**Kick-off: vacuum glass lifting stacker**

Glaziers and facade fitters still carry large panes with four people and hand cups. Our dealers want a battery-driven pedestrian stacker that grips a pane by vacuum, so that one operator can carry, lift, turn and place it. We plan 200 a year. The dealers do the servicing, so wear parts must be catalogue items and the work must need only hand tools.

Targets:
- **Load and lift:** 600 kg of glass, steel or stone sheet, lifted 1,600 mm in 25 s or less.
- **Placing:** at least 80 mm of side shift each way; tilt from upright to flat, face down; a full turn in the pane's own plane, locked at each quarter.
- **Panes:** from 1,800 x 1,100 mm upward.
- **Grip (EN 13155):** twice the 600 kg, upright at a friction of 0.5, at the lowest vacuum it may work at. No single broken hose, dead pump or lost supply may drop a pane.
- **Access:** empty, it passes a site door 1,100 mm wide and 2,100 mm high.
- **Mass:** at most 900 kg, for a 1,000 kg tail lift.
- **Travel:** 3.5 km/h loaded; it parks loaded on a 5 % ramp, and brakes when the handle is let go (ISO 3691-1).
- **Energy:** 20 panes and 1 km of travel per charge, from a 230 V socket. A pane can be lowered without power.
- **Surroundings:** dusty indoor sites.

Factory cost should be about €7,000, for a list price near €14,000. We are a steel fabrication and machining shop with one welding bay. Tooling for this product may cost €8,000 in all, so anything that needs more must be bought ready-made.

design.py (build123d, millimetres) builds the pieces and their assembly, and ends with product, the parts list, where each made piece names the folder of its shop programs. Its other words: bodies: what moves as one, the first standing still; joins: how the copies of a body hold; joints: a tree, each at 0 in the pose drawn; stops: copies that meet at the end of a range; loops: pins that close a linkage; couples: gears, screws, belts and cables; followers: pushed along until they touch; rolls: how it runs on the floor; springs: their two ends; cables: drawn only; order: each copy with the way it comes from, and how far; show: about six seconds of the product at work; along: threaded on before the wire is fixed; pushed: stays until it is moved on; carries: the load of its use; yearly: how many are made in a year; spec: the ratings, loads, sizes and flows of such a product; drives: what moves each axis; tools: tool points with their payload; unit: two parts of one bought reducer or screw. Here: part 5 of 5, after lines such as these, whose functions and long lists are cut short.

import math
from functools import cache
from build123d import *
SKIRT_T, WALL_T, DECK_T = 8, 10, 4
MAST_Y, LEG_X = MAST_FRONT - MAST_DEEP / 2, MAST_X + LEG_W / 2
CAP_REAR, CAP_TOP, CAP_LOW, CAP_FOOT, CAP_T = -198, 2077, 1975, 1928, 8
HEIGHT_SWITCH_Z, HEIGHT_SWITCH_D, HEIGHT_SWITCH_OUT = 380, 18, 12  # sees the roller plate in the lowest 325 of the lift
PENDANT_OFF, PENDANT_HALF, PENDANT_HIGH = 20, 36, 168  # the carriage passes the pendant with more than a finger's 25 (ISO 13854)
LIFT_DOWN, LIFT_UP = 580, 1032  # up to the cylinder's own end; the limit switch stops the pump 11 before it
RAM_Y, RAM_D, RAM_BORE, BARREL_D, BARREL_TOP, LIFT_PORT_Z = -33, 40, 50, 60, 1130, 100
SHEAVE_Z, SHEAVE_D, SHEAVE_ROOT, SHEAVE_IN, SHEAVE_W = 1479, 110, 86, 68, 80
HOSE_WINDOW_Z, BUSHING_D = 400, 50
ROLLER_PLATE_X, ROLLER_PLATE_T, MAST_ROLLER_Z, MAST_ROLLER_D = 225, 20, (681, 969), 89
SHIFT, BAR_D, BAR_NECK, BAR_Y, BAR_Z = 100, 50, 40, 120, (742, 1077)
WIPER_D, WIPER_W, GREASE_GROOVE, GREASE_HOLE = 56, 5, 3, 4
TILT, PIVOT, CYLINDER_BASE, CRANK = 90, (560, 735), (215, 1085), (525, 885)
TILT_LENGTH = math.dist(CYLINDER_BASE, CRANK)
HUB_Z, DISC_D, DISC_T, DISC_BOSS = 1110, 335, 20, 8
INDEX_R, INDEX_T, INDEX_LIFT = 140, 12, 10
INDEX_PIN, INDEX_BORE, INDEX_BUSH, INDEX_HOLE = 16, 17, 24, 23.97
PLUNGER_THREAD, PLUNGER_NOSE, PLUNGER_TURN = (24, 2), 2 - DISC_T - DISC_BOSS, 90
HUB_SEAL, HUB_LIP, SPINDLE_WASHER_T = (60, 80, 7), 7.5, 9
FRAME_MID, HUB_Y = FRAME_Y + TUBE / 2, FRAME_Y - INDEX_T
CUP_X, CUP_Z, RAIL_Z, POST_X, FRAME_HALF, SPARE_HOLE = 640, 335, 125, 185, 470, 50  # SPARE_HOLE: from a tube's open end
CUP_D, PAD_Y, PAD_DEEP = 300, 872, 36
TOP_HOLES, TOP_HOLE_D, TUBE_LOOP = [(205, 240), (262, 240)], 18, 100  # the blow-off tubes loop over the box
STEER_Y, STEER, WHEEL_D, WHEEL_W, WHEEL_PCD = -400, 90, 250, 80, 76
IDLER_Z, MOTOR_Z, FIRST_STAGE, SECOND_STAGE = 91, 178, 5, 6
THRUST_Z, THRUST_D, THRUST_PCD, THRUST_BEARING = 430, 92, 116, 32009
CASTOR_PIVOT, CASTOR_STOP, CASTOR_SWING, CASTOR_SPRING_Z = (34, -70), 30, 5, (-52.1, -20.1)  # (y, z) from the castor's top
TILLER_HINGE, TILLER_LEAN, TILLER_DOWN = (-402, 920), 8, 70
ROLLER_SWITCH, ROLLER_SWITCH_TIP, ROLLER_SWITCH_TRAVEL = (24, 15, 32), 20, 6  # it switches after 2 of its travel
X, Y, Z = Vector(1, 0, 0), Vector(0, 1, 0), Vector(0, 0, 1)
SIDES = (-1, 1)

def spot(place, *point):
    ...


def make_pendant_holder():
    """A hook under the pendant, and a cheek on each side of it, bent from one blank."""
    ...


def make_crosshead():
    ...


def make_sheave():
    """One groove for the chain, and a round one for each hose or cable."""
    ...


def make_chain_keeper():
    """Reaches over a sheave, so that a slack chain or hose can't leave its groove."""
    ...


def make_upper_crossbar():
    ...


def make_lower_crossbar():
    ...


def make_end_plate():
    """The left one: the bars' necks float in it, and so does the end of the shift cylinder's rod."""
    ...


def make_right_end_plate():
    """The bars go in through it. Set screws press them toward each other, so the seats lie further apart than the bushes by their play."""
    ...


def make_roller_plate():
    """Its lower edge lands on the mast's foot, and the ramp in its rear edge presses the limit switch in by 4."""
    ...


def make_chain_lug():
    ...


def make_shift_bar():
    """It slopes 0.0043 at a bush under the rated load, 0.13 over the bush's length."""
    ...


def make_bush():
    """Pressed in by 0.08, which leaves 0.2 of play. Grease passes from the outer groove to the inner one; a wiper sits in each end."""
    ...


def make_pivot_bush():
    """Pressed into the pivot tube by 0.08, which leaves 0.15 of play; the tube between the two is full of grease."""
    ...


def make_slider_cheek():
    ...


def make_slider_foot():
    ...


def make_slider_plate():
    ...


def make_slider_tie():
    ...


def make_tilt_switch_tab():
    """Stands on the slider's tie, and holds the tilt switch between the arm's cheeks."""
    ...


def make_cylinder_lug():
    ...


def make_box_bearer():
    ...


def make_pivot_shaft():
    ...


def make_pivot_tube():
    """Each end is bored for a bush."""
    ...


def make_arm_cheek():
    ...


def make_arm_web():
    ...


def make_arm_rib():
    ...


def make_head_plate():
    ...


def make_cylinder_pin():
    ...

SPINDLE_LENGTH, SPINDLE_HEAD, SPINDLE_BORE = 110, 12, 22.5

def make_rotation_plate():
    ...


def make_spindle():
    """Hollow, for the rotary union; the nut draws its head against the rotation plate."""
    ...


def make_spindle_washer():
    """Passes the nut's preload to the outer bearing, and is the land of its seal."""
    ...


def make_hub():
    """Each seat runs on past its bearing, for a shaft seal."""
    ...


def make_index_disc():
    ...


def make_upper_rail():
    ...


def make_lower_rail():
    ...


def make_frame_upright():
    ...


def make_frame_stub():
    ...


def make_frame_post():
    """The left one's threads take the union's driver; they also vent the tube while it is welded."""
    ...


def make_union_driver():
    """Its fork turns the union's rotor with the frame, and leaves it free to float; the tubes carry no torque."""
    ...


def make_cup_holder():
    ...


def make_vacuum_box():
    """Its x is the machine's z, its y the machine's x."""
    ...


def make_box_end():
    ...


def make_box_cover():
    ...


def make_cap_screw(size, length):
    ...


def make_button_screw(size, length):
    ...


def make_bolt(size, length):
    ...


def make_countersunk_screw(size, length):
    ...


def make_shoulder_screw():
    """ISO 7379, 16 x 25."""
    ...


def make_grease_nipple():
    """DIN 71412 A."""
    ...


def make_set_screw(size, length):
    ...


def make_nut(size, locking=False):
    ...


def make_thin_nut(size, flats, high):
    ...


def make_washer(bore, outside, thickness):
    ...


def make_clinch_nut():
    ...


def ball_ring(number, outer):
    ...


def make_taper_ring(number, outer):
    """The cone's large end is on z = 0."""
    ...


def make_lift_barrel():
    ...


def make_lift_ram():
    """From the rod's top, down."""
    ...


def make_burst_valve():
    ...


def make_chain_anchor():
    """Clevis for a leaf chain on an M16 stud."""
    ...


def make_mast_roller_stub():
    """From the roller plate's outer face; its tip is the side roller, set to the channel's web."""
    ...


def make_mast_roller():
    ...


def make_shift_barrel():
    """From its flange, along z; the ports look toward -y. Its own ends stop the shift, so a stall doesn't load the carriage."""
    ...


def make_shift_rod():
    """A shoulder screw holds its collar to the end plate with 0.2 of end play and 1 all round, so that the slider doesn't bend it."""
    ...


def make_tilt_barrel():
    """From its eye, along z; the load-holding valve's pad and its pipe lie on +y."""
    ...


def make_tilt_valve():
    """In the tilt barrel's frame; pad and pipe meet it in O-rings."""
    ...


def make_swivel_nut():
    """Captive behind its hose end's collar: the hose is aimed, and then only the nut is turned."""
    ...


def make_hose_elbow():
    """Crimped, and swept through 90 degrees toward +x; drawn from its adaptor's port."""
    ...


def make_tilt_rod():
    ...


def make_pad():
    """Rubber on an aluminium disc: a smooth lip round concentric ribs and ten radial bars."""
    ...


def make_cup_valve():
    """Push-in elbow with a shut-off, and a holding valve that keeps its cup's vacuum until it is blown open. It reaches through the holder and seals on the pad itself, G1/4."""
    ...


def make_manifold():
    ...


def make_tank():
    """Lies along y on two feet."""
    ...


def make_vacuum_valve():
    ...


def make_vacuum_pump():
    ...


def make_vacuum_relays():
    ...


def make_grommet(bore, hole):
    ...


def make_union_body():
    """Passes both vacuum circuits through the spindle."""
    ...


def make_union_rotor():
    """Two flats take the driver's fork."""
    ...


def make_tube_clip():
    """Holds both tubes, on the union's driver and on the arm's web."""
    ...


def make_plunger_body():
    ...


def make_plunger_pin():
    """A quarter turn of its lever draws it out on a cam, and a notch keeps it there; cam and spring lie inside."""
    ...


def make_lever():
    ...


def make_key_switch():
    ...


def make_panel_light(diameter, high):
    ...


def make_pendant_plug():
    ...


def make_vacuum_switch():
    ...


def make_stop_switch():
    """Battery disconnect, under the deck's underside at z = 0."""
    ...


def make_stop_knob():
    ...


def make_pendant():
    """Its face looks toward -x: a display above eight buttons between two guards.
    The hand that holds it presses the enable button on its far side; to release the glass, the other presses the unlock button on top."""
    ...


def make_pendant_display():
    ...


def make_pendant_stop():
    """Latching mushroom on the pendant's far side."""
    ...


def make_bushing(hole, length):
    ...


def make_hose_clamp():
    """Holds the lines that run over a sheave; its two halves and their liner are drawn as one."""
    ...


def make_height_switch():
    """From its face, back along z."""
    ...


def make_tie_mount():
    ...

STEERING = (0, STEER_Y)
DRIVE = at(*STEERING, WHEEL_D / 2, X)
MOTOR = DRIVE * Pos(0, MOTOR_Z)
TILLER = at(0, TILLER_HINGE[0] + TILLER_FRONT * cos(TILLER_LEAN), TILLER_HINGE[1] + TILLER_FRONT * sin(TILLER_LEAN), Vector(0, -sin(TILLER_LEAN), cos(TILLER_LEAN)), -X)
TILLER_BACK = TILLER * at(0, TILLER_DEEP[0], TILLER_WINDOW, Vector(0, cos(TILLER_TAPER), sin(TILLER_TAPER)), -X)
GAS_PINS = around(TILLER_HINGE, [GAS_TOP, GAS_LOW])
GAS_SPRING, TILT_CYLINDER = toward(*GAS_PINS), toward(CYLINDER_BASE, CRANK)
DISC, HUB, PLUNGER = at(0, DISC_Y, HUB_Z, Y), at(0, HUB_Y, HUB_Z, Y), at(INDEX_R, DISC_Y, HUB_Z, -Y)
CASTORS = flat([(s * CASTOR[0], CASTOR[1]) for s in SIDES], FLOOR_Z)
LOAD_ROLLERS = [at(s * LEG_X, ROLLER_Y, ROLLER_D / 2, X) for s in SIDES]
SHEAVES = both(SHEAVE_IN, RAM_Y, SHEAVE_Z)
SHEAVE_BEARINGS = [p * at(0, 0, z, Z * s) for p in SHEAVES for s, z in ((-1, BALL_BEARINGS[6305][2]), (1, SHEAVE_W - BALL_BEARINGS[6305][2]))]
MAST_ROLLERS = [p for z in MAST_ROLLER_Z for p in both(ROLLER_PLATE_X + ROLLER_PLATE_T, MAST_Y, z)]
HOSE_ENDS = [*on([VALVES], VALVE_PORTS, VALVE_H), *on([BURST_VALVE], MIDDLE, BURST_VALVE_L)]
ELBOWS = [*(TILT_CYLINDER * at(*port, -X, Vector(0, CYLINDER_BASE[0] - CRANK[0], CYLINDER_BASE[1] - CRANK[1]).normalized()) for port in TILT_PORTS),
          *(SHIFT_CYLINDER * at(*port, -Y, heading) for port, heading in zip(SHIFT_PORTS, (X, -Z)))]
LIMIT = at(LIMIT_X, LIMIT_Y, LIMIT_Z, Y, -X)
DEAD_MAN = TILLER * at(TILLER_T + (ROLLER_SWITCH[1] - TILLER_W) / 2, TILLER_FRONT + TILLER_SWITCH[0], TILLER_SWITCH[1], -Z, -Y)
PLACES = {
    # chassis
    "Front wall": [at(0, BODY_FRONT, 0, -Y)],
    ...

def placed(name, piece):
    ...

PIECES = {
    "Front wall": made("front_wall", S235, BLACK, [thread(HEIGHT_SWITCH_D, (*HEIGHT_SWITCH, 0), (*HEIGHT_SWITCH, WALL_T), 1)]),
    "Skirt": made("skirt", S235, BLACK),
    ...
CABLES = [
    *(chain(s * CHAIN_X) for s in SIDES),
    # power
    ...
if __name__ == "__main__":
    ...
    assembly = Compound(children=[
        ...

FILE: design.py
        *placed("Stop switch", make_stop_switch()),  # Stop switch
        *placed("Stop switch screw", make_button_screw(5, 12)),  # Stop switch screw
        *placed("Stop knob", make_stop_knob()),  # Stop knob
        *placed("Lift lever", make_lever()),  # Lift lever
        *placed("Pendant plug", make_pendant_plug()),  # Pendant plug
        *placed("Key switch", make_key_switch()),  # Key switch
        *placed("Vacuum key", make_key_switch()),  # Vacuum key
        *placed("Charge gauge", make_panel_light(44, 4)),  # Charge gauge
        *placed("Charge socket", make_panel_light(36, 6)),  # Charge socket
        *placed("Deck nut", make_thin_nut(22, 27, 5)),  # Deck nut
        *placed("Lid nut", make_thin_nut(22, 27, 5)),  # Lid nut
        *placed("Pendant spacer", make_washer(5.3, 12, PENDANT_OFF)),  # Pendant spacer
        *placed("Pendant holder", make_pendant_holder()),  # Pendant holder
        *placed("Pendant screw", make_button_screw(5, 30)),  # Pendant screw
        *placed("Pendant", make_pendant()),  # Pendant
        *placed("Pendant display", make_pendant_display()),  # Pendant display
        *placed("Pendant stop", make_pendant_stop()),  # Pendant stop
        *placed("Lift barrel", make_lift_barrel()),  # Lift barrel
        *placed("Lift ram", make_lift_ram()),  # Lift ram
        *placed("Barrel bolt", make_countersunk_screw(12, 45)),  # Barrel bolt
        *placed("Burst valve", make_burst_valve()),  # Burst valve
        *placed("Crosshead", make_crosshead()),  # Crosshead
        *placed("Crosshead screw", make_cap_screw(12, 50)),  # Crosshead screw
        *placed("Sheave", make_sheave()),  # Sheave
        *placed("Sheave outer ring", ball_ring(6305, True)),  # Sheave outer ring
        *placed("Sheave inner ring", ball_ring(6305, False)),  # Sheave inner ring
        *placed("End washer", make_washer(10.5, 30, 2.5)),  # End washer
        *placed("End bolt", make_bolt(10, 20)),  # End bolt
        *placed("Chain keeper", make_chain_keeper()),  # Chain keeper
        *placed("Keeper screw", make_cap_screw(6, 12)),  # Keeper screw
        *placed("Chain anchor", make_chain_anchor()),  # Chain anchor
        *placed("Anchor lock nut", make_thin_nut(16, 24, 8)),  # Anchor lock nut
        *placed("Anchor nut", make_nut(16, True)),  # Anchor nut
        *placed("Bridge bushing", make_bushing(BUSHING_D, WALL_T)),  # Bridge bushing
        *placed("Wall bushing", make_bushing(BUSHING_D, WALL_T)),  # Wall bushing
        *placed("Mast hose clamp", make_hose_clamp()),  # Mast hose clamp
        *placed("Mast clamp screw", make_cap_screw(5, 50)),  # Mast clamp screw
        *placed("Carriage bushing", make_bushing(BUSHING_D, WALL_T)),  # Carriage bushing
        *placed("Carriage hose clamp", make_hose_clamp()),  # Carriage hose clamp
        *placed("Carriage clamp screw", make_cap_screw(5, 50)),  # Carriage clamp screw
        *placed("Upper crossbar", make_upper_crossbar()),  # Upper crossbar
        *placed("Lower crossbar", make_lower_crossbar()),  # Lower crossbar
        *placed("End plate", make_end_plate()),  # End plate
        *placed("Right end plate", make_right_end_plate()),  # Right end plate
        *placed("Roller plate", make_roller_plate()),  # Roller plate
        *placed("Chain lug", make_chain_lug()),  # Chain lug
        *placed("Mast roller stub", make_mast_roller_stub()),  # Mast roller stub
        *placed("Mast roller", make_mast_roller()),  # Mast roller
        *placed("Stub washer", make_washer(13, 35, 5)),  # Stub washer
        *placed("Stub bolt", make_bolt(12, 30)),  # Stub bolt
        *placed("Shift bar", make_shift_bar()),  # Shift bar
        *placed("Bar screw", make_set_screw(10, 16)),  # Bar screw
        *placed("Shift rod", make_shift_rod()),  # Shift rod
        *placed("Shift rod washer", make_washer(17, 30, 3)),  # Shift rod washer
        *placed("Shift rod screw", make_shoulder_screw()),  # Shift rod screw
        *placed("Slider cheek", make_slider_cheek()),  # Slider cheek
        *placed("Slider foot", make_slider_foot()),  # Slider foot
        *placed("Slider plate", make_slider_plate()),  # Slider plate
        *placed("Slider tie", make_slider_tie()),  # Slider tie
        *placed("Tilt switch tab", make_tilt_switch_tab()),  # Tilt switch tab
        *placed("Tilt switch", make_height_switch()),  # Tilt switch
        *placed("Tilt switch nut", make_thin_nut(HEIGHT_SWITCH_D, 24, 4)),  # Tilt switch nut
        *placed("Cylinder lug", make_cylinder_lug()),  # Cylinder lug
        *placed("Box bearer", make_box_bearer()),  # Box bearer
        *placed("Bush", make_bush()),  # Bush
        *placed("Wiper", make_washer(BAR_D, WIPER_D, WIPER_W)),  # Wiper
        *placed("Pivot shaft", make_pivot_shaft()),  # Pivot shaft
        *placed("Pivot set screw", make_set_screw(10, 25)),  # Pivot set screw
        *placed("Grease nipple", make_grease_nipple()),  # Grease nipple
        *placed("Shift barrel", make_shift_barrel()),  # Shift barrel
        *placed("Shift barrel screw", make_cap_screw(8, 35)),  # Shift barrel screw
        *placed("Tilt barrel", make_tilt_barrel()),  # Tilt barrel
        *placed("Tilt rod", make_tilt_rod()),  # Tilt rod
        *placed("Tilt valve", make_tilt_valve()),  # Tilt valve
        *placed("Tilt valve screw", make_cap_screw(5, 35)),  # Tilt valve screw
        *placed("Hose elbow", make_hose_elbow()),  # Hose elbow
        *placed("Elbow nut", make_swivel_nut()),  # Elbow nut
        *placed("Cylinder pin", make_cylinder_pin()),  # Cylinder pin
        *placed("Vacuum box", make_vacuum_box()),  # Vacuum box
        *placed("Box end", make_box_end()),  # Box end
        *placed("Clinch nut", make_clinch_nut()),  # Clinch nut
        *placed("Box cover", make_box_cover()),  # Box cover
        *placed("Box cover screw", make_button_screw(4, 8)),  # Box cover screw
        *placed("Grommet", make_grommet(22, 28)),  # Grommet
        *placed("Top grommet", make_grommet(14, TOP_HOLE_D)),  # Top grommet
        *placed("Vacuum tank", make_tank()),  # Vacuum tank
        *placed("Tank screw", make_cap_screw(6, 20)),  # Tank screw
        *placed("Vacuum valve", make_vacuum_valve()),  # Vacuum valve
        *placed("Vacuum pump", make_vacuum_pump()),  # Vacuum pump
        *placed("Vacuum relays", make_vacuum_relays()),  # Vacuum relays

        *placed("Box screw", make_button_screw(4, 8)),  # Box screw
        *placed("Tie mount", make_tie_mount()),  # Tie mount
        *placed("Tie mount screw", make_button_screw(4, 8)),  # Tie mount screw
        *placed("Vacuum switch", make_vacuum_switch()),  # Vacuum switch
        *placed("Switch screw", make_button_screw(4, 8)),  # Switch screw
        *placed("Alarm lamp", make_panel_light(30, 18)),  # Alarm lamp
        *placed("Vacuum gauge", make_panel_light(52, 14)),  # Vacuum gauge
        *placed("Box nut", make_thin_nut(22, 27, 5)),  # Box nut
        *placed("Pivot tube", make_pivot_tube()),  # Pivot tube
        *placed("Pivot bush", make_pivot_bush()),  # Pivot bush
        *placed("Arm cheek", make_arm_cheek()),  # Arm cheek
        *placed("Arm web", make_arm_web()),  # Arm web
        *placed("Arm clip screw", make_button_screw(4, 16)),  # Arm clip screw
        *placed("Arm rib", make_arm_rib()),  # Arm rib
        *placed("Head plate", make_head_plate()),  # Head plate
        *placed("Head bolt", make_bolt(12, 30)),  # Head bolt
        *placed("Rotation plate", make_rotation_plate()),  # Rotation plate
        *placed("Spindle", make_spindle()),  # Spindle
        *placed("Union body", make_union_body()),  # Union body
        *placed("Union rotor", make_union_rotor()),  # Union rotor
        *placed("Union nut", make_thin_nut(22, 32, 11)),  # Union nut
        *placed("Hub cone", make_taper_ring(32010, False)),  # Hub cone
        *placed("Spindle washer", make_spindle_washer()),  # Spindle washer
        *placed("Spindle nut", make_thin_nut(45, 70, 12)),  # Spindle nut
        *placed("Plunger body", make_plunger_body()),  # Plunger body
        *placed("Plunger pin", make_plunger_pin()),  # Plunger pin
        *placed("Hub", make_hub()),  # Hub
        *placed("Hub cup", make_taper_ring(32010, True)),  # Hub cup
        *placed("Hub seal", make_washer(*HUB_SEAL)),  # Hub seal
        *placed("Hub screw", make_cap_screw(10, 25)),  # Hub screw
        *placed("Index disc", make_index_disc()),  # Index disc
        *placed("Index bush", make_washer(INDEX_BORE, INDEX_BUSH, INDEX_T)),  # Index bush
        *placed("Upper rail", make_upper_rail()),  # Upper rail
        *placed("Lower rail", make_lower_rail()),  # Lower rail
        *placed("Frame upright", make_frame_upright()),  # Frame upright
        *placed("Frame stub", make_frame_stub()),  # Frame stub
        *placed("Frame post", make_frame_post()),  # Frame post
        *placed("Union driver", make_union_driver()),  # Union driver
        *placed("Driver screw", make_button_screw(5, 8)),  # Driver screw
        *placed("Tube clip", make_tube_clip()),  # Tube clip
        *placed("Tube clip screw", make_button_screw(4, 12)),  # Tube clip screw
        *placed("Cup holder", make_cup_holder()),  # Cup holder
        *placed("Cup pad", make_pad()),  # Cup pad
        *placed("Pad screw", make_cap_screw(8, 25)),  # Pad screw
        *placed("Cup valve", make_cup_valve()),  # Cup valve
        *placed("Cup bolt", make_bolt(12, 90)),  # Cup bolt
        *placed("Cup nut", make_nut(12, True)),  # Cup nut
        *placed("Manifold", make_manifold()),  # Manifold
        *placed("Manifold screw", make_cap_screw(4, 30)),  # Manifold screw
    ])

# ---------------------------------------------------------------- product


def copies(*names):
    """All copies of the pieces named; a name with a number is that one copy."""
    return [copy for name in names for copy in ([f"{name}-{k + 1}" for k in range(len(PLACES[name]))] if name in PLACES else [name])]


def join(kind, first, *others):
    """Shares the copies of each of the others out evenly among the copies of the first."""
    pairs = [(copies(first), copies(other)) for other in others]
    return [[a[k * len(a) // n], b[k * len(b) // n], kind] for a, b in pairs for n in [max(len(a), len(b))] for k in range(n)]


def put(names, direction, travel=900):
    return {"put": copies(*names.split(", ")), "from": tuple(direction), "travel": travel}


def fit(*names, travel=100):
    """Each copy goes in along its own axis; those that come from one side share a step."""
    steps = {}
    for name in names:
        for copy in copies(name):
            piece, _, number = copy.rpartition("-")
            steps.setdefault((name, tuple(round(v, 6) for v in Plane(PLACES[piece][int(number) - 1]).z_dir)), []).append(copy)
    return [{"put": same, "from": direction, "travel": travel} for (_, direction), same in steps.items()]


def group(name, *steps):
    return {"group": name, "steps": list(steps)}


def hinge(name, base, moves, point, axis, **more):
    return {"name": name, "type": "hinge", "on": base, "moves": moves, "at": tuple(point), "axis": tuple(axis), **more}


def slide(name, base, moves, point, axis, travel, **more):
    return hinge(name, base, moves, point, axis, range=travel, **more) | {"type": "slide"}


def axis_of(place):
    return Plane(place).z_dir


def elbow_parts(numbers):
    return [copy for k in numbers for copy in (ADAPTORS[len(HOSE_ENDS) + k - 1], f"Hose elbow-{k}", f"Elbow nut-{k}")]


def fit_elbows(numbers):
    """The adaptors first; then each elbow is aimed, and its nut tightened."""
    return [*fit(*elbow_parts(numbers)[::3], travel=40), *(put(f"Hose elbow-{k}, Elbow nut-{k}", axis_of(ELBOWS[k - 1]), 40) for k in numbers)]


PAIR = list(enumerate(("left", "right"), 1))
NIPPLES = copies("Grease nipple")  # four in the slider, one in each of the tilt cylinder's eyes, the pivot tube and the hub
ADAPTORS, TILT_ELBOWS, SHIFT_ELBOWS = copies("Hose adaptor"), (1, 2), (3, 4)  # an adaptor under each straight hose end, then under each elbow
TILT_STROKE = math.dist(CYLINDER_BASE, (PIVOT[0] + CRANK[1] - PIVOT[1], PIVOT[1] - CRANK[0] + PIVOT[0])) - TILT_LENGTH

BODIES = {
    "truck": copies("Front wall"),
    "steering": copies("Steering shaft", "Steering flange", "Drive screw", "Gear case", "Drive motor", "Drive brake", "Thrust cone", "Pillow ring", "Pillow set screw", "Yoke hub", "Yoke plate", "Yoke ear",
                       "Yoke bolt", "Yoke nut", "Yoke bushing", "Tiller boot", "Lower gas pin"),
    "tiller": copies("Tiller arm", "Tiller doubler", "Tiller switch", "Tiller switch screw", "Tiller tab", "Tiller cover", "Tiller cover screw", "Tiller pin", "Tiller washer", "Tiller clip", "Upper gas pin", "Tiller head", "Tiller head screw",
                     "Belly button", "Throttle"),
    "tiller plunger": copies("Tiller plunger"),
    "limit plunger": copies("Limit plunger"),
    "gas barrel": copies("Gas spring barrel"),
    "gas rod": copies("Gas spring rod"),
    "drive wheel": copies("Drive wheel", "Wheel screw", "Output shaft"),
    "idler": copies("Idler shaft"),
    "rotor": copies("Drive rotor"),
    **{f"{side} roller": [f"Load roller-{k}", f"Roller outer ring-{2 * k - 1}", f"Roller outer ring-{2 * k}"] for k, side in PAIR},
    **{f"{side} castor": [f"Castor fork-{k}", f"Castor spring-{k}"] for k, side in PAIR},
    **{f"{side} castor arm": [f"Castor arm-{k}"] for k, side in PAIR},
    **{f"{side} castor wheel": [f"Castor wheel-{k}"] for k, side in PAIR},
    "ram": copies("Lift ram", "Crosshead", "Crosshead screw", "Chain keeper", "Keeper screw", "Sheave inner ring", "End washer-1", "End washer-2", "End bolt-1", "End bolt-2"),
    **{f"{side} sheave": [f"Sheave-{k}", f"Sheave outer ring-{2 * k - 1}", f"Sheave outer ring-{2 * k}"] for k, side in PAIR},
    "carriage": copies("Lower crossbar", "Upper crossbar", "End plate", "Right end plate", "Roller plate", "Chain lug", "Mast roller stub", "Stub washer", "Stub bolt", "Shift bar", "Bar screw", "Shift rod",
                       "Shift rod washer", "Shift rod screw", "Carriage bushing", "Carriage hose clamp", "Carriage clamp screw", "Chain anchor-3", "Chain anchor-4", "Anchor lock nut", "Anchor nut-3", "Anchor nut-4"),
    **{f"mast roller {k}": [copy] for k, copy in enumerate(copies("Mast roller"), 1)},
    "slider": copies("Slider plate", "Slider cheek", "Slider foot", "Slider tie", "Cylinder lug", "Box bearer", "Bush", "Shift barrel", "Shift barrel screw", "Cylinder pin-1", "End washer-3",
                     "End bolt-3", "Vacuum box", "Box end", "Clinch nut", "Box cover", "Box cover screw", "Grommet", "Vacuum tank", "Tank screw", "Vacuum valve", "Vacuum pump", "Vacuum relays",
                     "Box screw", "Tie mount", "Tie mount screw", "Vacuum switch", "Switch screw", "Alarm lamp", "Vacuum gauge", "Box nut", "Wiper", "Pivot shaft", "Pivot set screw", *NIPPLES[:4],
                     "Top grommet", "Tilt switch tab", "Tilt switch", "Tilt switch nut", *elbow_parts(SHIFT_ELBOWS)),
    "tilt cylinder": copies("Tilt barrel", "Tilt valve", "Tilt valve screw", *elbow_parts(TILT_ELBOWS), NIPPLES[4]),
    "tilt rod": copies("Tilt rod", NIPPLES[5]),
    "arm": copies("Arm cheek", "Pivot tube", "Pivot bush", NIPPLES[6], "Arm web", "Tube clip-2", "Arm clip screw", "Arm rib", "Head plate", "Head bolt", "Rotation plate", "Spindle", "Hub cone",
                  "Spindle washer", "Spindle nut", "Union body", "Union nut", "Plunger body", "Cylinder pin-2", "End washer-4", "End bolt-4"),
    "plunger": copies("Plunger pin"),
    "union": copies("Union rotor"),
    "frame": copies("Index disc", "Index bush", "Hub", "Hub cup", "Hub seal", NIPPLES[7], "Hub screw", "Upper rail", "Lower rail", "Frame upright", "Frame stub", "Frame post", "Cup holder", "Cup pad", "Pad screw", "Cup valve",
                    "Cup bolt", "Cup nut", "Manifold", "Manifold screw", "Union driver", "Driver screw", "Tube clip-1", "Tube clip screw"),
}

# Screws in tapped holes are set with medium threadlocker; pipe threads with sealant.
JOINS = [
    # MAG welds; plates that meet edge to edge are bevelled by hand first, and drawn square
    *join("weld", "Front wall", "Skirt", "Side panel", "Floor plate", "Bridge", "Mast foot", "Left upright", "Right upright", "Leg"),
    *join("weld", "Skirt", "Side panel", "Leg lug", "Floor plate", "Cover keeper"),
    *join("weld", "Side panel", "Bridge", "Deck tab"),
    *join("weld", "Bridge", "Steering post", "Steering stop", "Battery tray", "Tray end"),
    *join("weld", "Steering post", "Cover bracket"),
    *join("weld", "Left upright", "Mast foot", "Mast cap", "Cross member", "Leg-1"),
    *join("weld", "Right upright", "Mast foot", "Mast cap", "Cross member", "Leg-2", "Switch tab"),
    *join("weld", "Cross member", "Anchor shelf"),
    *join("weld", "Leg", "Skirt", "Leg lug"),
    *join("weld", "Nose plate", "Leg", "Toe"),
    *join("weld", "Steering shaft", "Steering flange"),
    *join("weld", "Yoke plate", "Yoke hub", "Yoke ear"),
    *join("weld", "Tiller arm", "Tiller tab", "Tiller doubler"),
    *join("weld", "Lower crossbar", "End plate", "Right end plate", "Roller plate", "Chain lug"),
    *join("weld", "Upper crossbar", "End plate", "Right end plate", "Roller plate"),
    *join("weld", "Slider plate", "Slider cheek", "Cylinder lug"),
    *join("weld", "Slider foot", "Slider cheek", "Slider tie"),
    *join("weld", "Slider foot-2", "Box bearer"),
    *join("weld", "Slider tie", "Tilt switch tab"),
    *join("weld", "Vacuum box", "Box end"),
    *join("weld", "Arm cheek", "Pivot tube", "Arm web", "Arm rib-1", "Arm rib-2", "Head plate"),
    *join("weld", "Upper rail", "Frame upright", "Frame post", "Frame stub-2", "Index disc"),
    *join("weld", "Lower rail", "Frame upright", "Frame post", "Frame stub-1", "Index disc"),
    *join("press", "Load roller", "Roller outer ring"),
    *join("press", "Sheave", "Sheave outer ring"),
    *join("press", "Thrust housing", "Thrust cup", "Lower steering seal", "Upper steering seal"),
    *join("press", "Steering shaft", "Thrust cone"),
    *join("press", "Hub", "Hub cup", "Hub seal"),
    *join("press", "Index disc", "Index bush"),
    *join("press", "Spindle", "Rotation plate"),
    *([f"Slider cheek-{k % 2 + 1}", bush, "press"] for k, bush in enumerate(copies("Bush"))),
    *join("press", "Bush", "Wiper"),
    *join("press", "Pivot tube", "Pivot bush"),
    *join("press", "Tiller arm", "Upper gas pin"),
    *join("press", "Yoke ear", "Lower gas pin"),
    *join("press", "Yoke plate", "Tiller boot"),
    *join("press", "Electric panel", "Standoff"),
    # rubber bushings, seals and wipers grip by their own oversize, and are drawn as fitted
    *join("press", "Bridge", "Bridge bushing"),
    *join("press", "Front wall", "Wall bushing"),
    *join("press", "Lower crossbar", "Carriage bushing"),
    *join("press", "Yoke plate", "Yoke bushing"),
    *join("glue", "Battery-1", "Battery pad"),
    *([f"Box end-{k // 2 + 1}" if k < 4 else "Vacuum box-1", nut, "press"] for k, nut in enumerate(copies("Clinch nut"))),
    *join("snap", "Box end", "Grommet"),
    *join("snap", "Vacuum box", "Top grommet"),
    *join("rests", "Pendant", "Pendant holder"),
]

JOINTS = [
    hinge("steer", "truck", "steering", (*STEERING, THRUST_Z), Z, range=[-STEER, STEER], holds_by="hand"),
    hinge("tiller", "steering", "tiller", (0, *TILLER_HINGE), X, range=[0, TILLER_DOWN], holds_by="hand"),
    slide("tiller switch", "tiller", "tiller plunger", DEAD_MAN.position, axis_of(DEAD_MAN), [-ROLLER_SWITCH_TRAVEL, 0]),
    hinge("gas spring swing", "tiller", "gas barrel", GAS_SPRING.position, X),
    slide("gas spring", "gas barrel", "gas rod", spot(GAS_SPRING, 0, 0, 100), axis_of(GAS_SPRING), [-56, 4]),
    hinge("travel", "steering", "drive wheel", DRIVE.position, -X),
    hinge("idler", "steering", "idler", spot(DRIVE, 0, IDLER_Z, 80), -X),
    hinge("rotor", "steering", "rotor", MOTOR.position, -X),
    *(hinge(f"{side} roller", "truck", f"{side} roller", LOAD_ROLLERS[k - 1].position, -X) for k, side in PAIR),
    *(hinge(f"{side} castor", "truck", f"{side} castor", spot(CASTORS[k - 1], 0, 0, -15), Z) for k, side in PAIR),
    *(hinge(f"{side} castor arm", f"{side} castor", f"{side} castor arm", spot(CASTORS[k - 1], 0, *CASTOR_PIVOT), -X, range=[-CASTOR_SWING, CASTOR_SWING], holds_by="load") for k, side in PAIR),
    *(hinge(f"{side} castor wheel", f"{side} castor arm", f"{side} castor wheel", PLACES["Castor wheel"][k - 1].position, -X) for k, side in PAIR),
    slide("lift", "truck", "carriage", (0, MAST_Y, MAST_ROLLER_Z[0]), Z, [-LIFT_DOWN, LIFT_UP]),
    slide("ram", "truck", "ram", (0, RAM_Y, BARREL_TOP), Z, [-LIFT_DOWN / 2, LIFT_UP / 2]),
    slide("limit switch", "truck", "limit plunger", LIMIT.position, Y, [-ROLLER_SWITCH_TRAVEL, 0]),
    *(hinge(f"{side} sheave", "ram", f"{side} sheave", spot(SHEAVES[k - 1], 0, 0, SHEAVE_W / 2), X) for k, side in PAIR),
    *(hinge(f"mast roller {k}", "carriage", f"mast roller {k}", spot(place, 0, 0, 25), X) for k, place in enumerate(MAST_ROLLERS, 1)),
    slide("shift", "carriage", "slider", (0, BAR_Y, BAR_Z[1]), X, [-SHIFT, SHIFT]),
    hinge("tilt", "slider", "arm", (0, *PIVOT), -X, range=[0, TILT]),
    hinge("tilt cylinder swing", "slider", "tilt cylinder", TILT_CYLINDER.position, X),
    slide("tilt stroke", "tilt cylinder", "tilt rod", spot(TILT_CYLINDER, 0, 0, 300), axis_of(TILT_CYLINDER), [0, TILT_STROKE]),
    # the spring inside the plunger keeps its pin in the index disc
    hinge("plunger", "arm", "plunger", PLUNGER.position, -Y, range=[0, PLUNGER_TURN], holds_by=["Plunger body-1", "Plunger pin-1"]) | {"type": "screw", "pitch": INDEX_LIFT * 360 / PLUNGER_TURN},
    hinge("union", "arm", "union", spot(DISC, 0, 0, SPINDLE_LENGTH - 20), Y),
    hinge("rotation", "arm", "frame", (0, FRAME_MID, HUB_Z), Y, after={"plunger": PLUNGER_TURN}, holds_by=["Plunger pin-1", "Index bush-1"]),
]

ORDER = [
    # chassis, mast and legs are welded as one
    put("Front wall", Z), put("Mast foot", Y), put("Left upright, Right upright", Y), put("Leg", Y), put("Nose plate", Y), put("Toe", Z),
    put("Cross member", -Y), put("Anchor shelf", Y), put("Switch tab", -Y), put("Mast cap", Z),
    put("Skirt", -Y), put("Leg lug", -Y), put("Floor plate", Z), put("Side panel", Z),
    group("bridge", put("Bridge", Z), put("Steering stop", -Z), put("Steering post", Z), put("Cover bracket", -Y), put("Battery tray", Z), put("Tray end", Z)), put("@bridge", -Y),
    put("Deck tab", Z), put("Cover keeper", Z),
    *fit("Bridge bushing", travel=600), *({"put": copies(name), "path": [(0, 0, -120), (0, -600, 0)]} for name in ("Lead clamp", "Lead clamp screw")),
    *fit("Wall bushing", "Mast hose clamp", "Mast clamp screw", "Height switch", "Height switch nut"), *fit("Earth washer-1", "Earth lug-1", "Earth screw", travel=400),
    # wheels
    *(step for k, side in PAIR for step in (
        group(f"{side} roller", put(f"Load roller-{k}", Z), *(put(f"Roller outer ring-{n}, Roller inner ring-{n}", X * s) for s, n in zip(SIDES, (2 * k - 1, 2 * k)))),
        put(f"@{side} roller", Z))),
    put("Roller spacer", Z), *fit("Roller axle", "Axle screw"),
    {"put": copies("Counterweight"), "path": [(0, 0, 110), (0, -600, 0)]},
    *(put(f"Castor plate-{k}, Castor fork-{k}, Castor spring-{k}, Castor arm-{k}, Castor wheel-{k}", -Z) for k, _ in PAIR), *fit("Castor screw"),
    # steering and drive: the cone is pressed on at the bench, with a sleeve on its own ring, and the drive goes in with its bearing complete
    *({"put": copies(name), "path": [(0, 0, 90), (0, -600, 0)]} for name in ("Charger", "Charger screw")), *fit("Power pack", travel=620), *fit("Hydraulics screw", travel=400),
    put("Valve block", -Y), *fit("Valve block screw", *ADAPTORS[:5]), *(put(f"Hose end-{k}, Hose end nut-{k}", Z, 100) for k in range(1, 6)),
    group("thrust housing", put("Thrust housing", Z), put("Thrust cup", -Z), *fit("Upper steering seal")),
    group("drive", put("Steering shaft", Z), put("Steering flange", -Z), put("Lower steering seal", Z), put("Thrust cone", Z), put("Gear case, Output shaft, Idler shaft, Drive rotor, Drive motor, Drive brake", -Z),
          *fit("Drive screw"), put("@thrust housing", Z), put("Drive wheel", -X), *fit("Wheel screw")),
    put("@drive", -Z), *fit("Thrust housing screw", travel=450), put("Pillow block, Pillow ring", Z), *fit("Pillow washer", "Pillow bolt", "Pillow nut"), *fit("Pillow set screw", travel=300),
    # lift
    put("Lift barrel, Lift ram", Z, 2050), *fit("Barrel bolt", "Burst valve", ADAPTORS[5]), put("Hose end-6, Hose end nut-6", -Y, 60),
    *fit("Chain anchor-1", "Chain anchor-2", "Anchor nut-1", "Anchor nut-2"),
    *(group(f"{side} sheave", put(f"Sheave-{k}", Z), *(put(f"Sheave outer ring-{n}, Sheave inner ring-{n}", axis_of(SHEAVE_BEARINGS[n - 1])) for n in (2 * k - 1, 2 * k))) for k, side in PAIR),
    group("crosshead", put("Crosshead", Z), put("@left sheave", -X), put("@right sheave", X), *fit("End washer-1", "End washer-2", "End bolt-1", "End bolt-2")),
    # slider, carriage and tilt arm
    group("slider", put("Slider plate", Z), put("Cylinder lug", Y), put("Slider cheek-1", -X), put("Slider cheek-2", X), put("Slider foot", Y), put("Slider tie", Z), put("Box bearer, Tilt switch tab", Z),
          *fit("Bush", "Wiper", *NIPPLES[:4]), put("Shift barrel, Shift rod", -Y), *fit("Shift barrel screw"), *fit_elbows(SHIFT_ELBOWS), *fit("Tilt switch", "Tilt switch nut")),
    group("arm", put("Arm cheek-1", Z), put("Arm web, Arm rib", X), put("Arm cheek-2", X), put("Pivot tube", X), put("Head plate", Y), *fit("Pivot bush", NIPPLES[6], "Tube clip-2", "Arm clip screw", travel=40)),
    *(group(f"anchor {k + 2}", put(f"Chain anchor-{k + 2}", Z), put(f"Anchor lock nut-{k}", -Z)) for k, _ in PAIR),
    group("carriage", put("Lower crossbar", Z), put("End plate, Right end plate", Y), put("Upper crossbar", -Y), put("Roller plate", -Y), put("Chain lug", -Y),
          *(put(f"Mast roller stub-{k}, Mast roller-{k}", axis_of(place)) for k, place in enumerate(MAST_ROLLERS, 1)),
          *fit("Carriage bushing", "Carriage hose clamp", "Carriage clamp screw", "Stub washer", "Stub bolt"), put("@anchor 3, @anchor 4", Z, 100), *fit("Anchor nut-3", "Anchor nut-4"),
          put("@slider", Y), put("Shift bar", X), *fit("Bar screw", "Shift rod washer"), put("Shift rod screw", -X, 100)),
    put("@carriage", Z, 1450), put("@crosshead", Z), *fit("Crosshead screw"), put("Chain keeper", Z), *fit("Keeper screw"),
    put("Stop block", Z), *fit("Stop block screw"), put("Limit switch, Limit plunger", -Z, 60), *fit("Limit screw"),
    put("@arm", Y), put("Pivot shaft", -X), *fit("Pivot set screw"),
    group("tilt cylinder", put("Tilt barrel, Tilt rod", Z), put("Tilt valve", Plane(TILT_CYLINDER).y_dir, 60), *fit("Tilt valve screw"), *fit_elbows(TILT_ELBOWS), *fit(*NIPPLES[4:6])),
    put("@tilt cylinder", Z), *fit("Cylinder pin", "End washer-3", "End washer-4", "End bolt-3", "End bolt-4"),
    # vacuum box
    *(group(f"box end {k}", put(f"Box end-{k}", X), put(f"Clinch nut-{2 * k - 1}, Clinch nut-{2 * k}", -X)) for k, _ in PAIR),
    group("box", put("Vacuum box", Z), *fit("Clinch nut-5", "Clinch nut-6"), put("@box end 1, @box end 2", X), put("Grommet-1", -Y), put("Grommet-2", Y), put("Top grommet", Z),
          *({"put": [f"Tie mount-{k}"], "path": [(0, -30 * side, 0), (200, 0, 0)]} for k, side in enumerate(SIDES, 1)),
          *fit("Tie mount screw", "Vacuum switch", "Switch screw", "Alarm lamp", "Vacuum gauge"),
          {"put": copies("Box nut"), "path": [(0, 0, -30), (200, 0, 0)]},
          {"put": ["Vacuum pump-1"], "path": [(0, 60, 0), (200, 0, 0)]}, put("Vacuum pump-2", X), {"put": ["Vacuum relays-1"], "path": [(0, 60, 0), (100, 0, 0)]}, *fit("Box screw")),
    put("@box", Z),
    *(step for k, _ in PAIR for step in (group(f"tank {k}", put(f"Vacuum tank-{k}", Z), put(f"Vacuum valve-{k}", Z)), put(f"@tank {k}", X))),
    *fit("Tank screw", "Box cover", "Box cover screw"),
    # rotation and cup frame
    group("spindle", put("Rotation plate", Y), put("Spindle", -Y), put("Union body, Union rotor", Y), put("Union nut", -Y), put("Plunger body, Plunger pin", -Y)), put("@spindle", Y), *fit("Head bolt"),
    *(group(f"cup {k}", put(f"Cup holder-{k}", Y), put(f"Cup pad-{k}", Y), put(", ".join(f"Pad screw-{4 * k - n}" for n in range(4)), -Y), put(f"Cup valve-{k}", -Y)) for k in range(1, 7)),
    group("hub", put("Hub", Y), put("Hub cup-1, Hub cone-1", -Y), put("Hub cup-2, Hub cone-2", Y), *fit("Hub seal", NIPPLES[7])),
    group("frame", put("Lower rail", Z), put("Frame post", Z), put("Upper rail", Z), put("Frame upright, Frame stub", Y), put("Index disc", -Y), put("Index bush", -Y), put("@hub", Y), *fit("Hub screw"),
          put("Manifold", Y), *fit("Manifold screw"), *(put(f"@cup {k}", Y) for k in range(1, 7)), *fit("Cup bolt"), *fit("Cup nut", travel=30)),
    put("@frame", Y), *fit("Spindle washer", "Spindle nut"), put("Union driver", -X, 40), *fit("Driver screw", "Tube clip-1", "Tube clip screw"),
    # electrics, deck, cover and tiller
    group("electrics", put("Electric panel", Z), put("Standoff", Y), *fit("Traction controller", "Pump contactor", "Main fuse", "Branch fuses", "Panel screw", "Relay board", "Board screw")),
    put("@electrics", -Y), *fit("Panel foot screw", travel=400),
    group("deck", put("Deck", Z), put("Stop switch", -Z), *fit("Stop switch screw", "Stop knob", "Lift lever", "Deck nut")),
    {"put": ["@deck"], "path": [(0, 0, 130), (0, -600, 0)]}, *fit("Deck screw"), put("Cover", -Y), *fit("Cover washer", "Cover screw"),
    *fit("Lower guard", "Upper guard", "Guard washer", "Guard screw"), put("Pendant spacer", -X), put("Pendant holder", -X), *fit("Pendant screw"), put("Pendant, Pendant display, Pendant stop", Z, 100),
    group("yoke", put("Yoke plate", Z), put("Yoke hub", -Z), put("Yoke ear", Z)), put("@yoke", Z), *fit("Yoke bolt", "Yoke nut", "Yoke bushing", "Tiller boot"),
    put("Gas spring barrel, Gas spring rod", Z), put("Lower gas pin", X),
    group("tiller arm", put("Tiller arm", Z), put("Tiller tab", axis_of(TILLER_BACK)), put("Tiller doubler", Y)),
    put("@tiller arm", axis_of(TILLER)), put("Tiller washer", -Y), *fit("Tiller pin"), put("Tiller clip", -Y),
    {"put": copies("Tiller switch", "Tiller plunger"), "path": [tuple(axis_of(TILLER) * 45), (0, -150, 0)]}, *fit("Tiller switch screw"),
    put("Upper gas pin", X), put("Tiller head, Belly button, Throttle", axis_of(TILLER)), *fit("Tiller head screw", "Tiller cover", "Tiller cover screw"),
    # the batteries go in last, through the hatch
    group("battery", put("Battery-1", Z), put("Battery pad", X)), put("@battery", Z, 400), put("Battery-2", Z, 400),
    *fit("Tie rod", "Battery strap", "Strap nut", "Charge fuse", "Vacuum fuse", "Charge fuse screw", travel=400),
    group("lid", put("Battery lid", Z), *fit("Pendant plug", "Key switch", "Vacuum key", "Charge gauge", "Charge socket", "Lid nut", "Earth stud", "Earth washer-2", "Earth lug-2", "Earth nut")), put("@lid", Z, 100), *fit("Lid screw"),
]

product = {
    "name": "Vacuum glass lifting stacker",
    "yearly": 200,
    "pieces": PIECES,
    "bodies": BODIES,
    "joins": JOINS,
    "joints": JOINTS,
    "stops": [
        {"joint": "lift", "at": -LIFT_DOWN, "between": ["Roller plate-1", "Mast foot-1"]},
        {"joint": "lift", "at": LIFT_UP, "between": ["Lift ram-1", "Lift barrel-1"]},
        *({"joint": "shift", "at": s * SHIFT, "between": ["Shift rod-1", "Shift barrel-1"]} for s in SIDES),
        {"joint": "steer", "at": STEER, "between": ["Steering flange-1", "Steering stop-1"]},
        {"joint": "steer", "at": -STEER, "between": ["Steering flange-1", "Steering stop-2"]},
        *({"joint": "tiller", "at": angle, "between": ["Tiller arm-1", "Yoke ear-1"]} for angle in (0, TILLER_DOWN)),
        *({"joint": "plunger", "at": turn, "between": ["Plunger pin-1", "Plunger body-1"]} for turn in (0, PLUNGER_TURN)),
        *({"joint": f"{name.lower()} switch", "at": end, "between": [f"{name} plunger-1", f"{name} switch-1"]} for name in ("Tiller", "Limit") for end in (-ROLLER_SWITCH_TRAVEL, 0)),
        *({"joint": f"{side} castor arm", "at": s * CASTOR_SWING, "between": [f"Castor arm-{k}", f"Castor fork-{k}"]} for k, side in PAIR for s in SIDES),
    ],
    "loops": [{"between": ["tilt rod", "arm"], "at": (0, *CRANK), "axis": tuple(X)}, {"between": ["gas rod", "steering"], "at": (0, *GAS_PINS[1]), "axis": tuple(X)}],
    "springs": [{"copy": "Gas spring rod-1", "from": ["tiller", (0, *GAS_PINS[0])], "to": ["steering", (0, *GAS_PINS[1])]},
                *({"copy": f"Castor spring-{k}", "from": [f"{side} castor", spot(CASTORS[k - 1], 0, 0, CASTOR_SPRING_Z[1])], "to": [f"{side} castor arm", spot(CASTORS[k - 1], 0, 0, CASTOR_SPRING_Z[0])]} for k, side in PAIR)],
    "couples": [
        {"follows": "ram", "drive": "lift", "ratio": 0.5, "cable": True},  # through the chains
        {"follows": "idler", "drive": "travel", "ratio": -SECOND_STAGE, "between": ["Idler shaft-1", "Output shaft-1"], "unit": True},
        {"follows": "rotor", "drive": "idler", "ratio": -FIRST_STAGE, "between": ["Drive rotor-1", "Idler shaft-1"], "unit": True},
    ],
    "followers": [
        {"joint": "tiller switch", "between": ["Tiller plunger-1", "Yoke ear-2"], "toward": 1},
        {"joint": "limit switch", "between": ["Limit plunger-1", "Roller plate-2"], "toward": 1},
        {"joint": "union", "between": ["Union rotor-1", "Union driver-1"], "pushed": True},
    ],
    "rolls": {"along": tuple(Y), "driven_by": "travel", "wheels": [["travel", "Drive wheel-1"], *([f"{side} roller", f"Load roller-{k}"] for k, side in PAIR),
                                                                   *([f"{side} castor wheel", f"Castor wheel-{k}"] for k, side in PAIR)]},
    # shift and tilt: rated at 150 bar or less, peak at the pack's 160 (the shift pushes at its own 115), and the tilt crank's least arm is 107; the lift peaks at its own 105 bar, halved by the chains, and stalls near 700 kg
    # their brake is the valve that holds the oil in
    "drives": [
        {"joint": "travel", "by": ["Drive motor-1", "Drive rotor-1"], "rated": 50, "peak": 130, "speed": 510, "brake": True},
        {"joint": "lift", "by": ["Lift barrel-1", "Lift ram-1"], "rated": 9500, "peak": 10300, "speed": 80, "brake": True},
        {"joint": "shift", "by": ["Shift barrel-1", "Shift rod-1"], "rated": 12000, "peak": 14000, "speed": 30, "brake": True},
        {"joint": "tilt", "by": ["Tilt barrel-1", "Tilt rod-1"], "rated": 4000, "peak": 4250, "speed": 6, "brake": True},
    ],
    "tools": [{"on": "Spindle-1", "at": (0, PAD_Y + PAD_DEEP, HUB_Z), "payload_kg": 600}],
    "carries": [{"on": copies("Cup pad"), "newtons": 5900}],
    "cables": CABLES,
    "order": ORDER,
    "show": [
        {"move": {"travel": 200, "lift": -350}, "seconds": 1.2},
        {"move": {"travel": 0, "lift": 700, "shift": SHIFT}, "seconds": 1.6},
        {"move": {"plunger": PLUNGER_TURN}, "seconds": 0.2},
        {"move": {"rotation": 90, "shift": -SHIFT, "tiller": 45}, "seconds": 1.2},
        {"move": {"plunger": 0}, "seconds": 0.2},
        {"move": {"tilt": TILT, "shift": 0, "steer": 35}, "seconds": 1.6},
        {"move": {"lift": 100}, "seconds": 1},
    ],
    "spec": {"grams": 670000, "volts": 24, "size": [2 * CUP_X + CUP_D, None, CAP_TOP],
             "work": [{"drive": "lift", "by": "fluid", "out": "lift", "travel": LIFT_DOWN + LIFT_UP, "newtons": 5900, "rated": 9500}]},
}
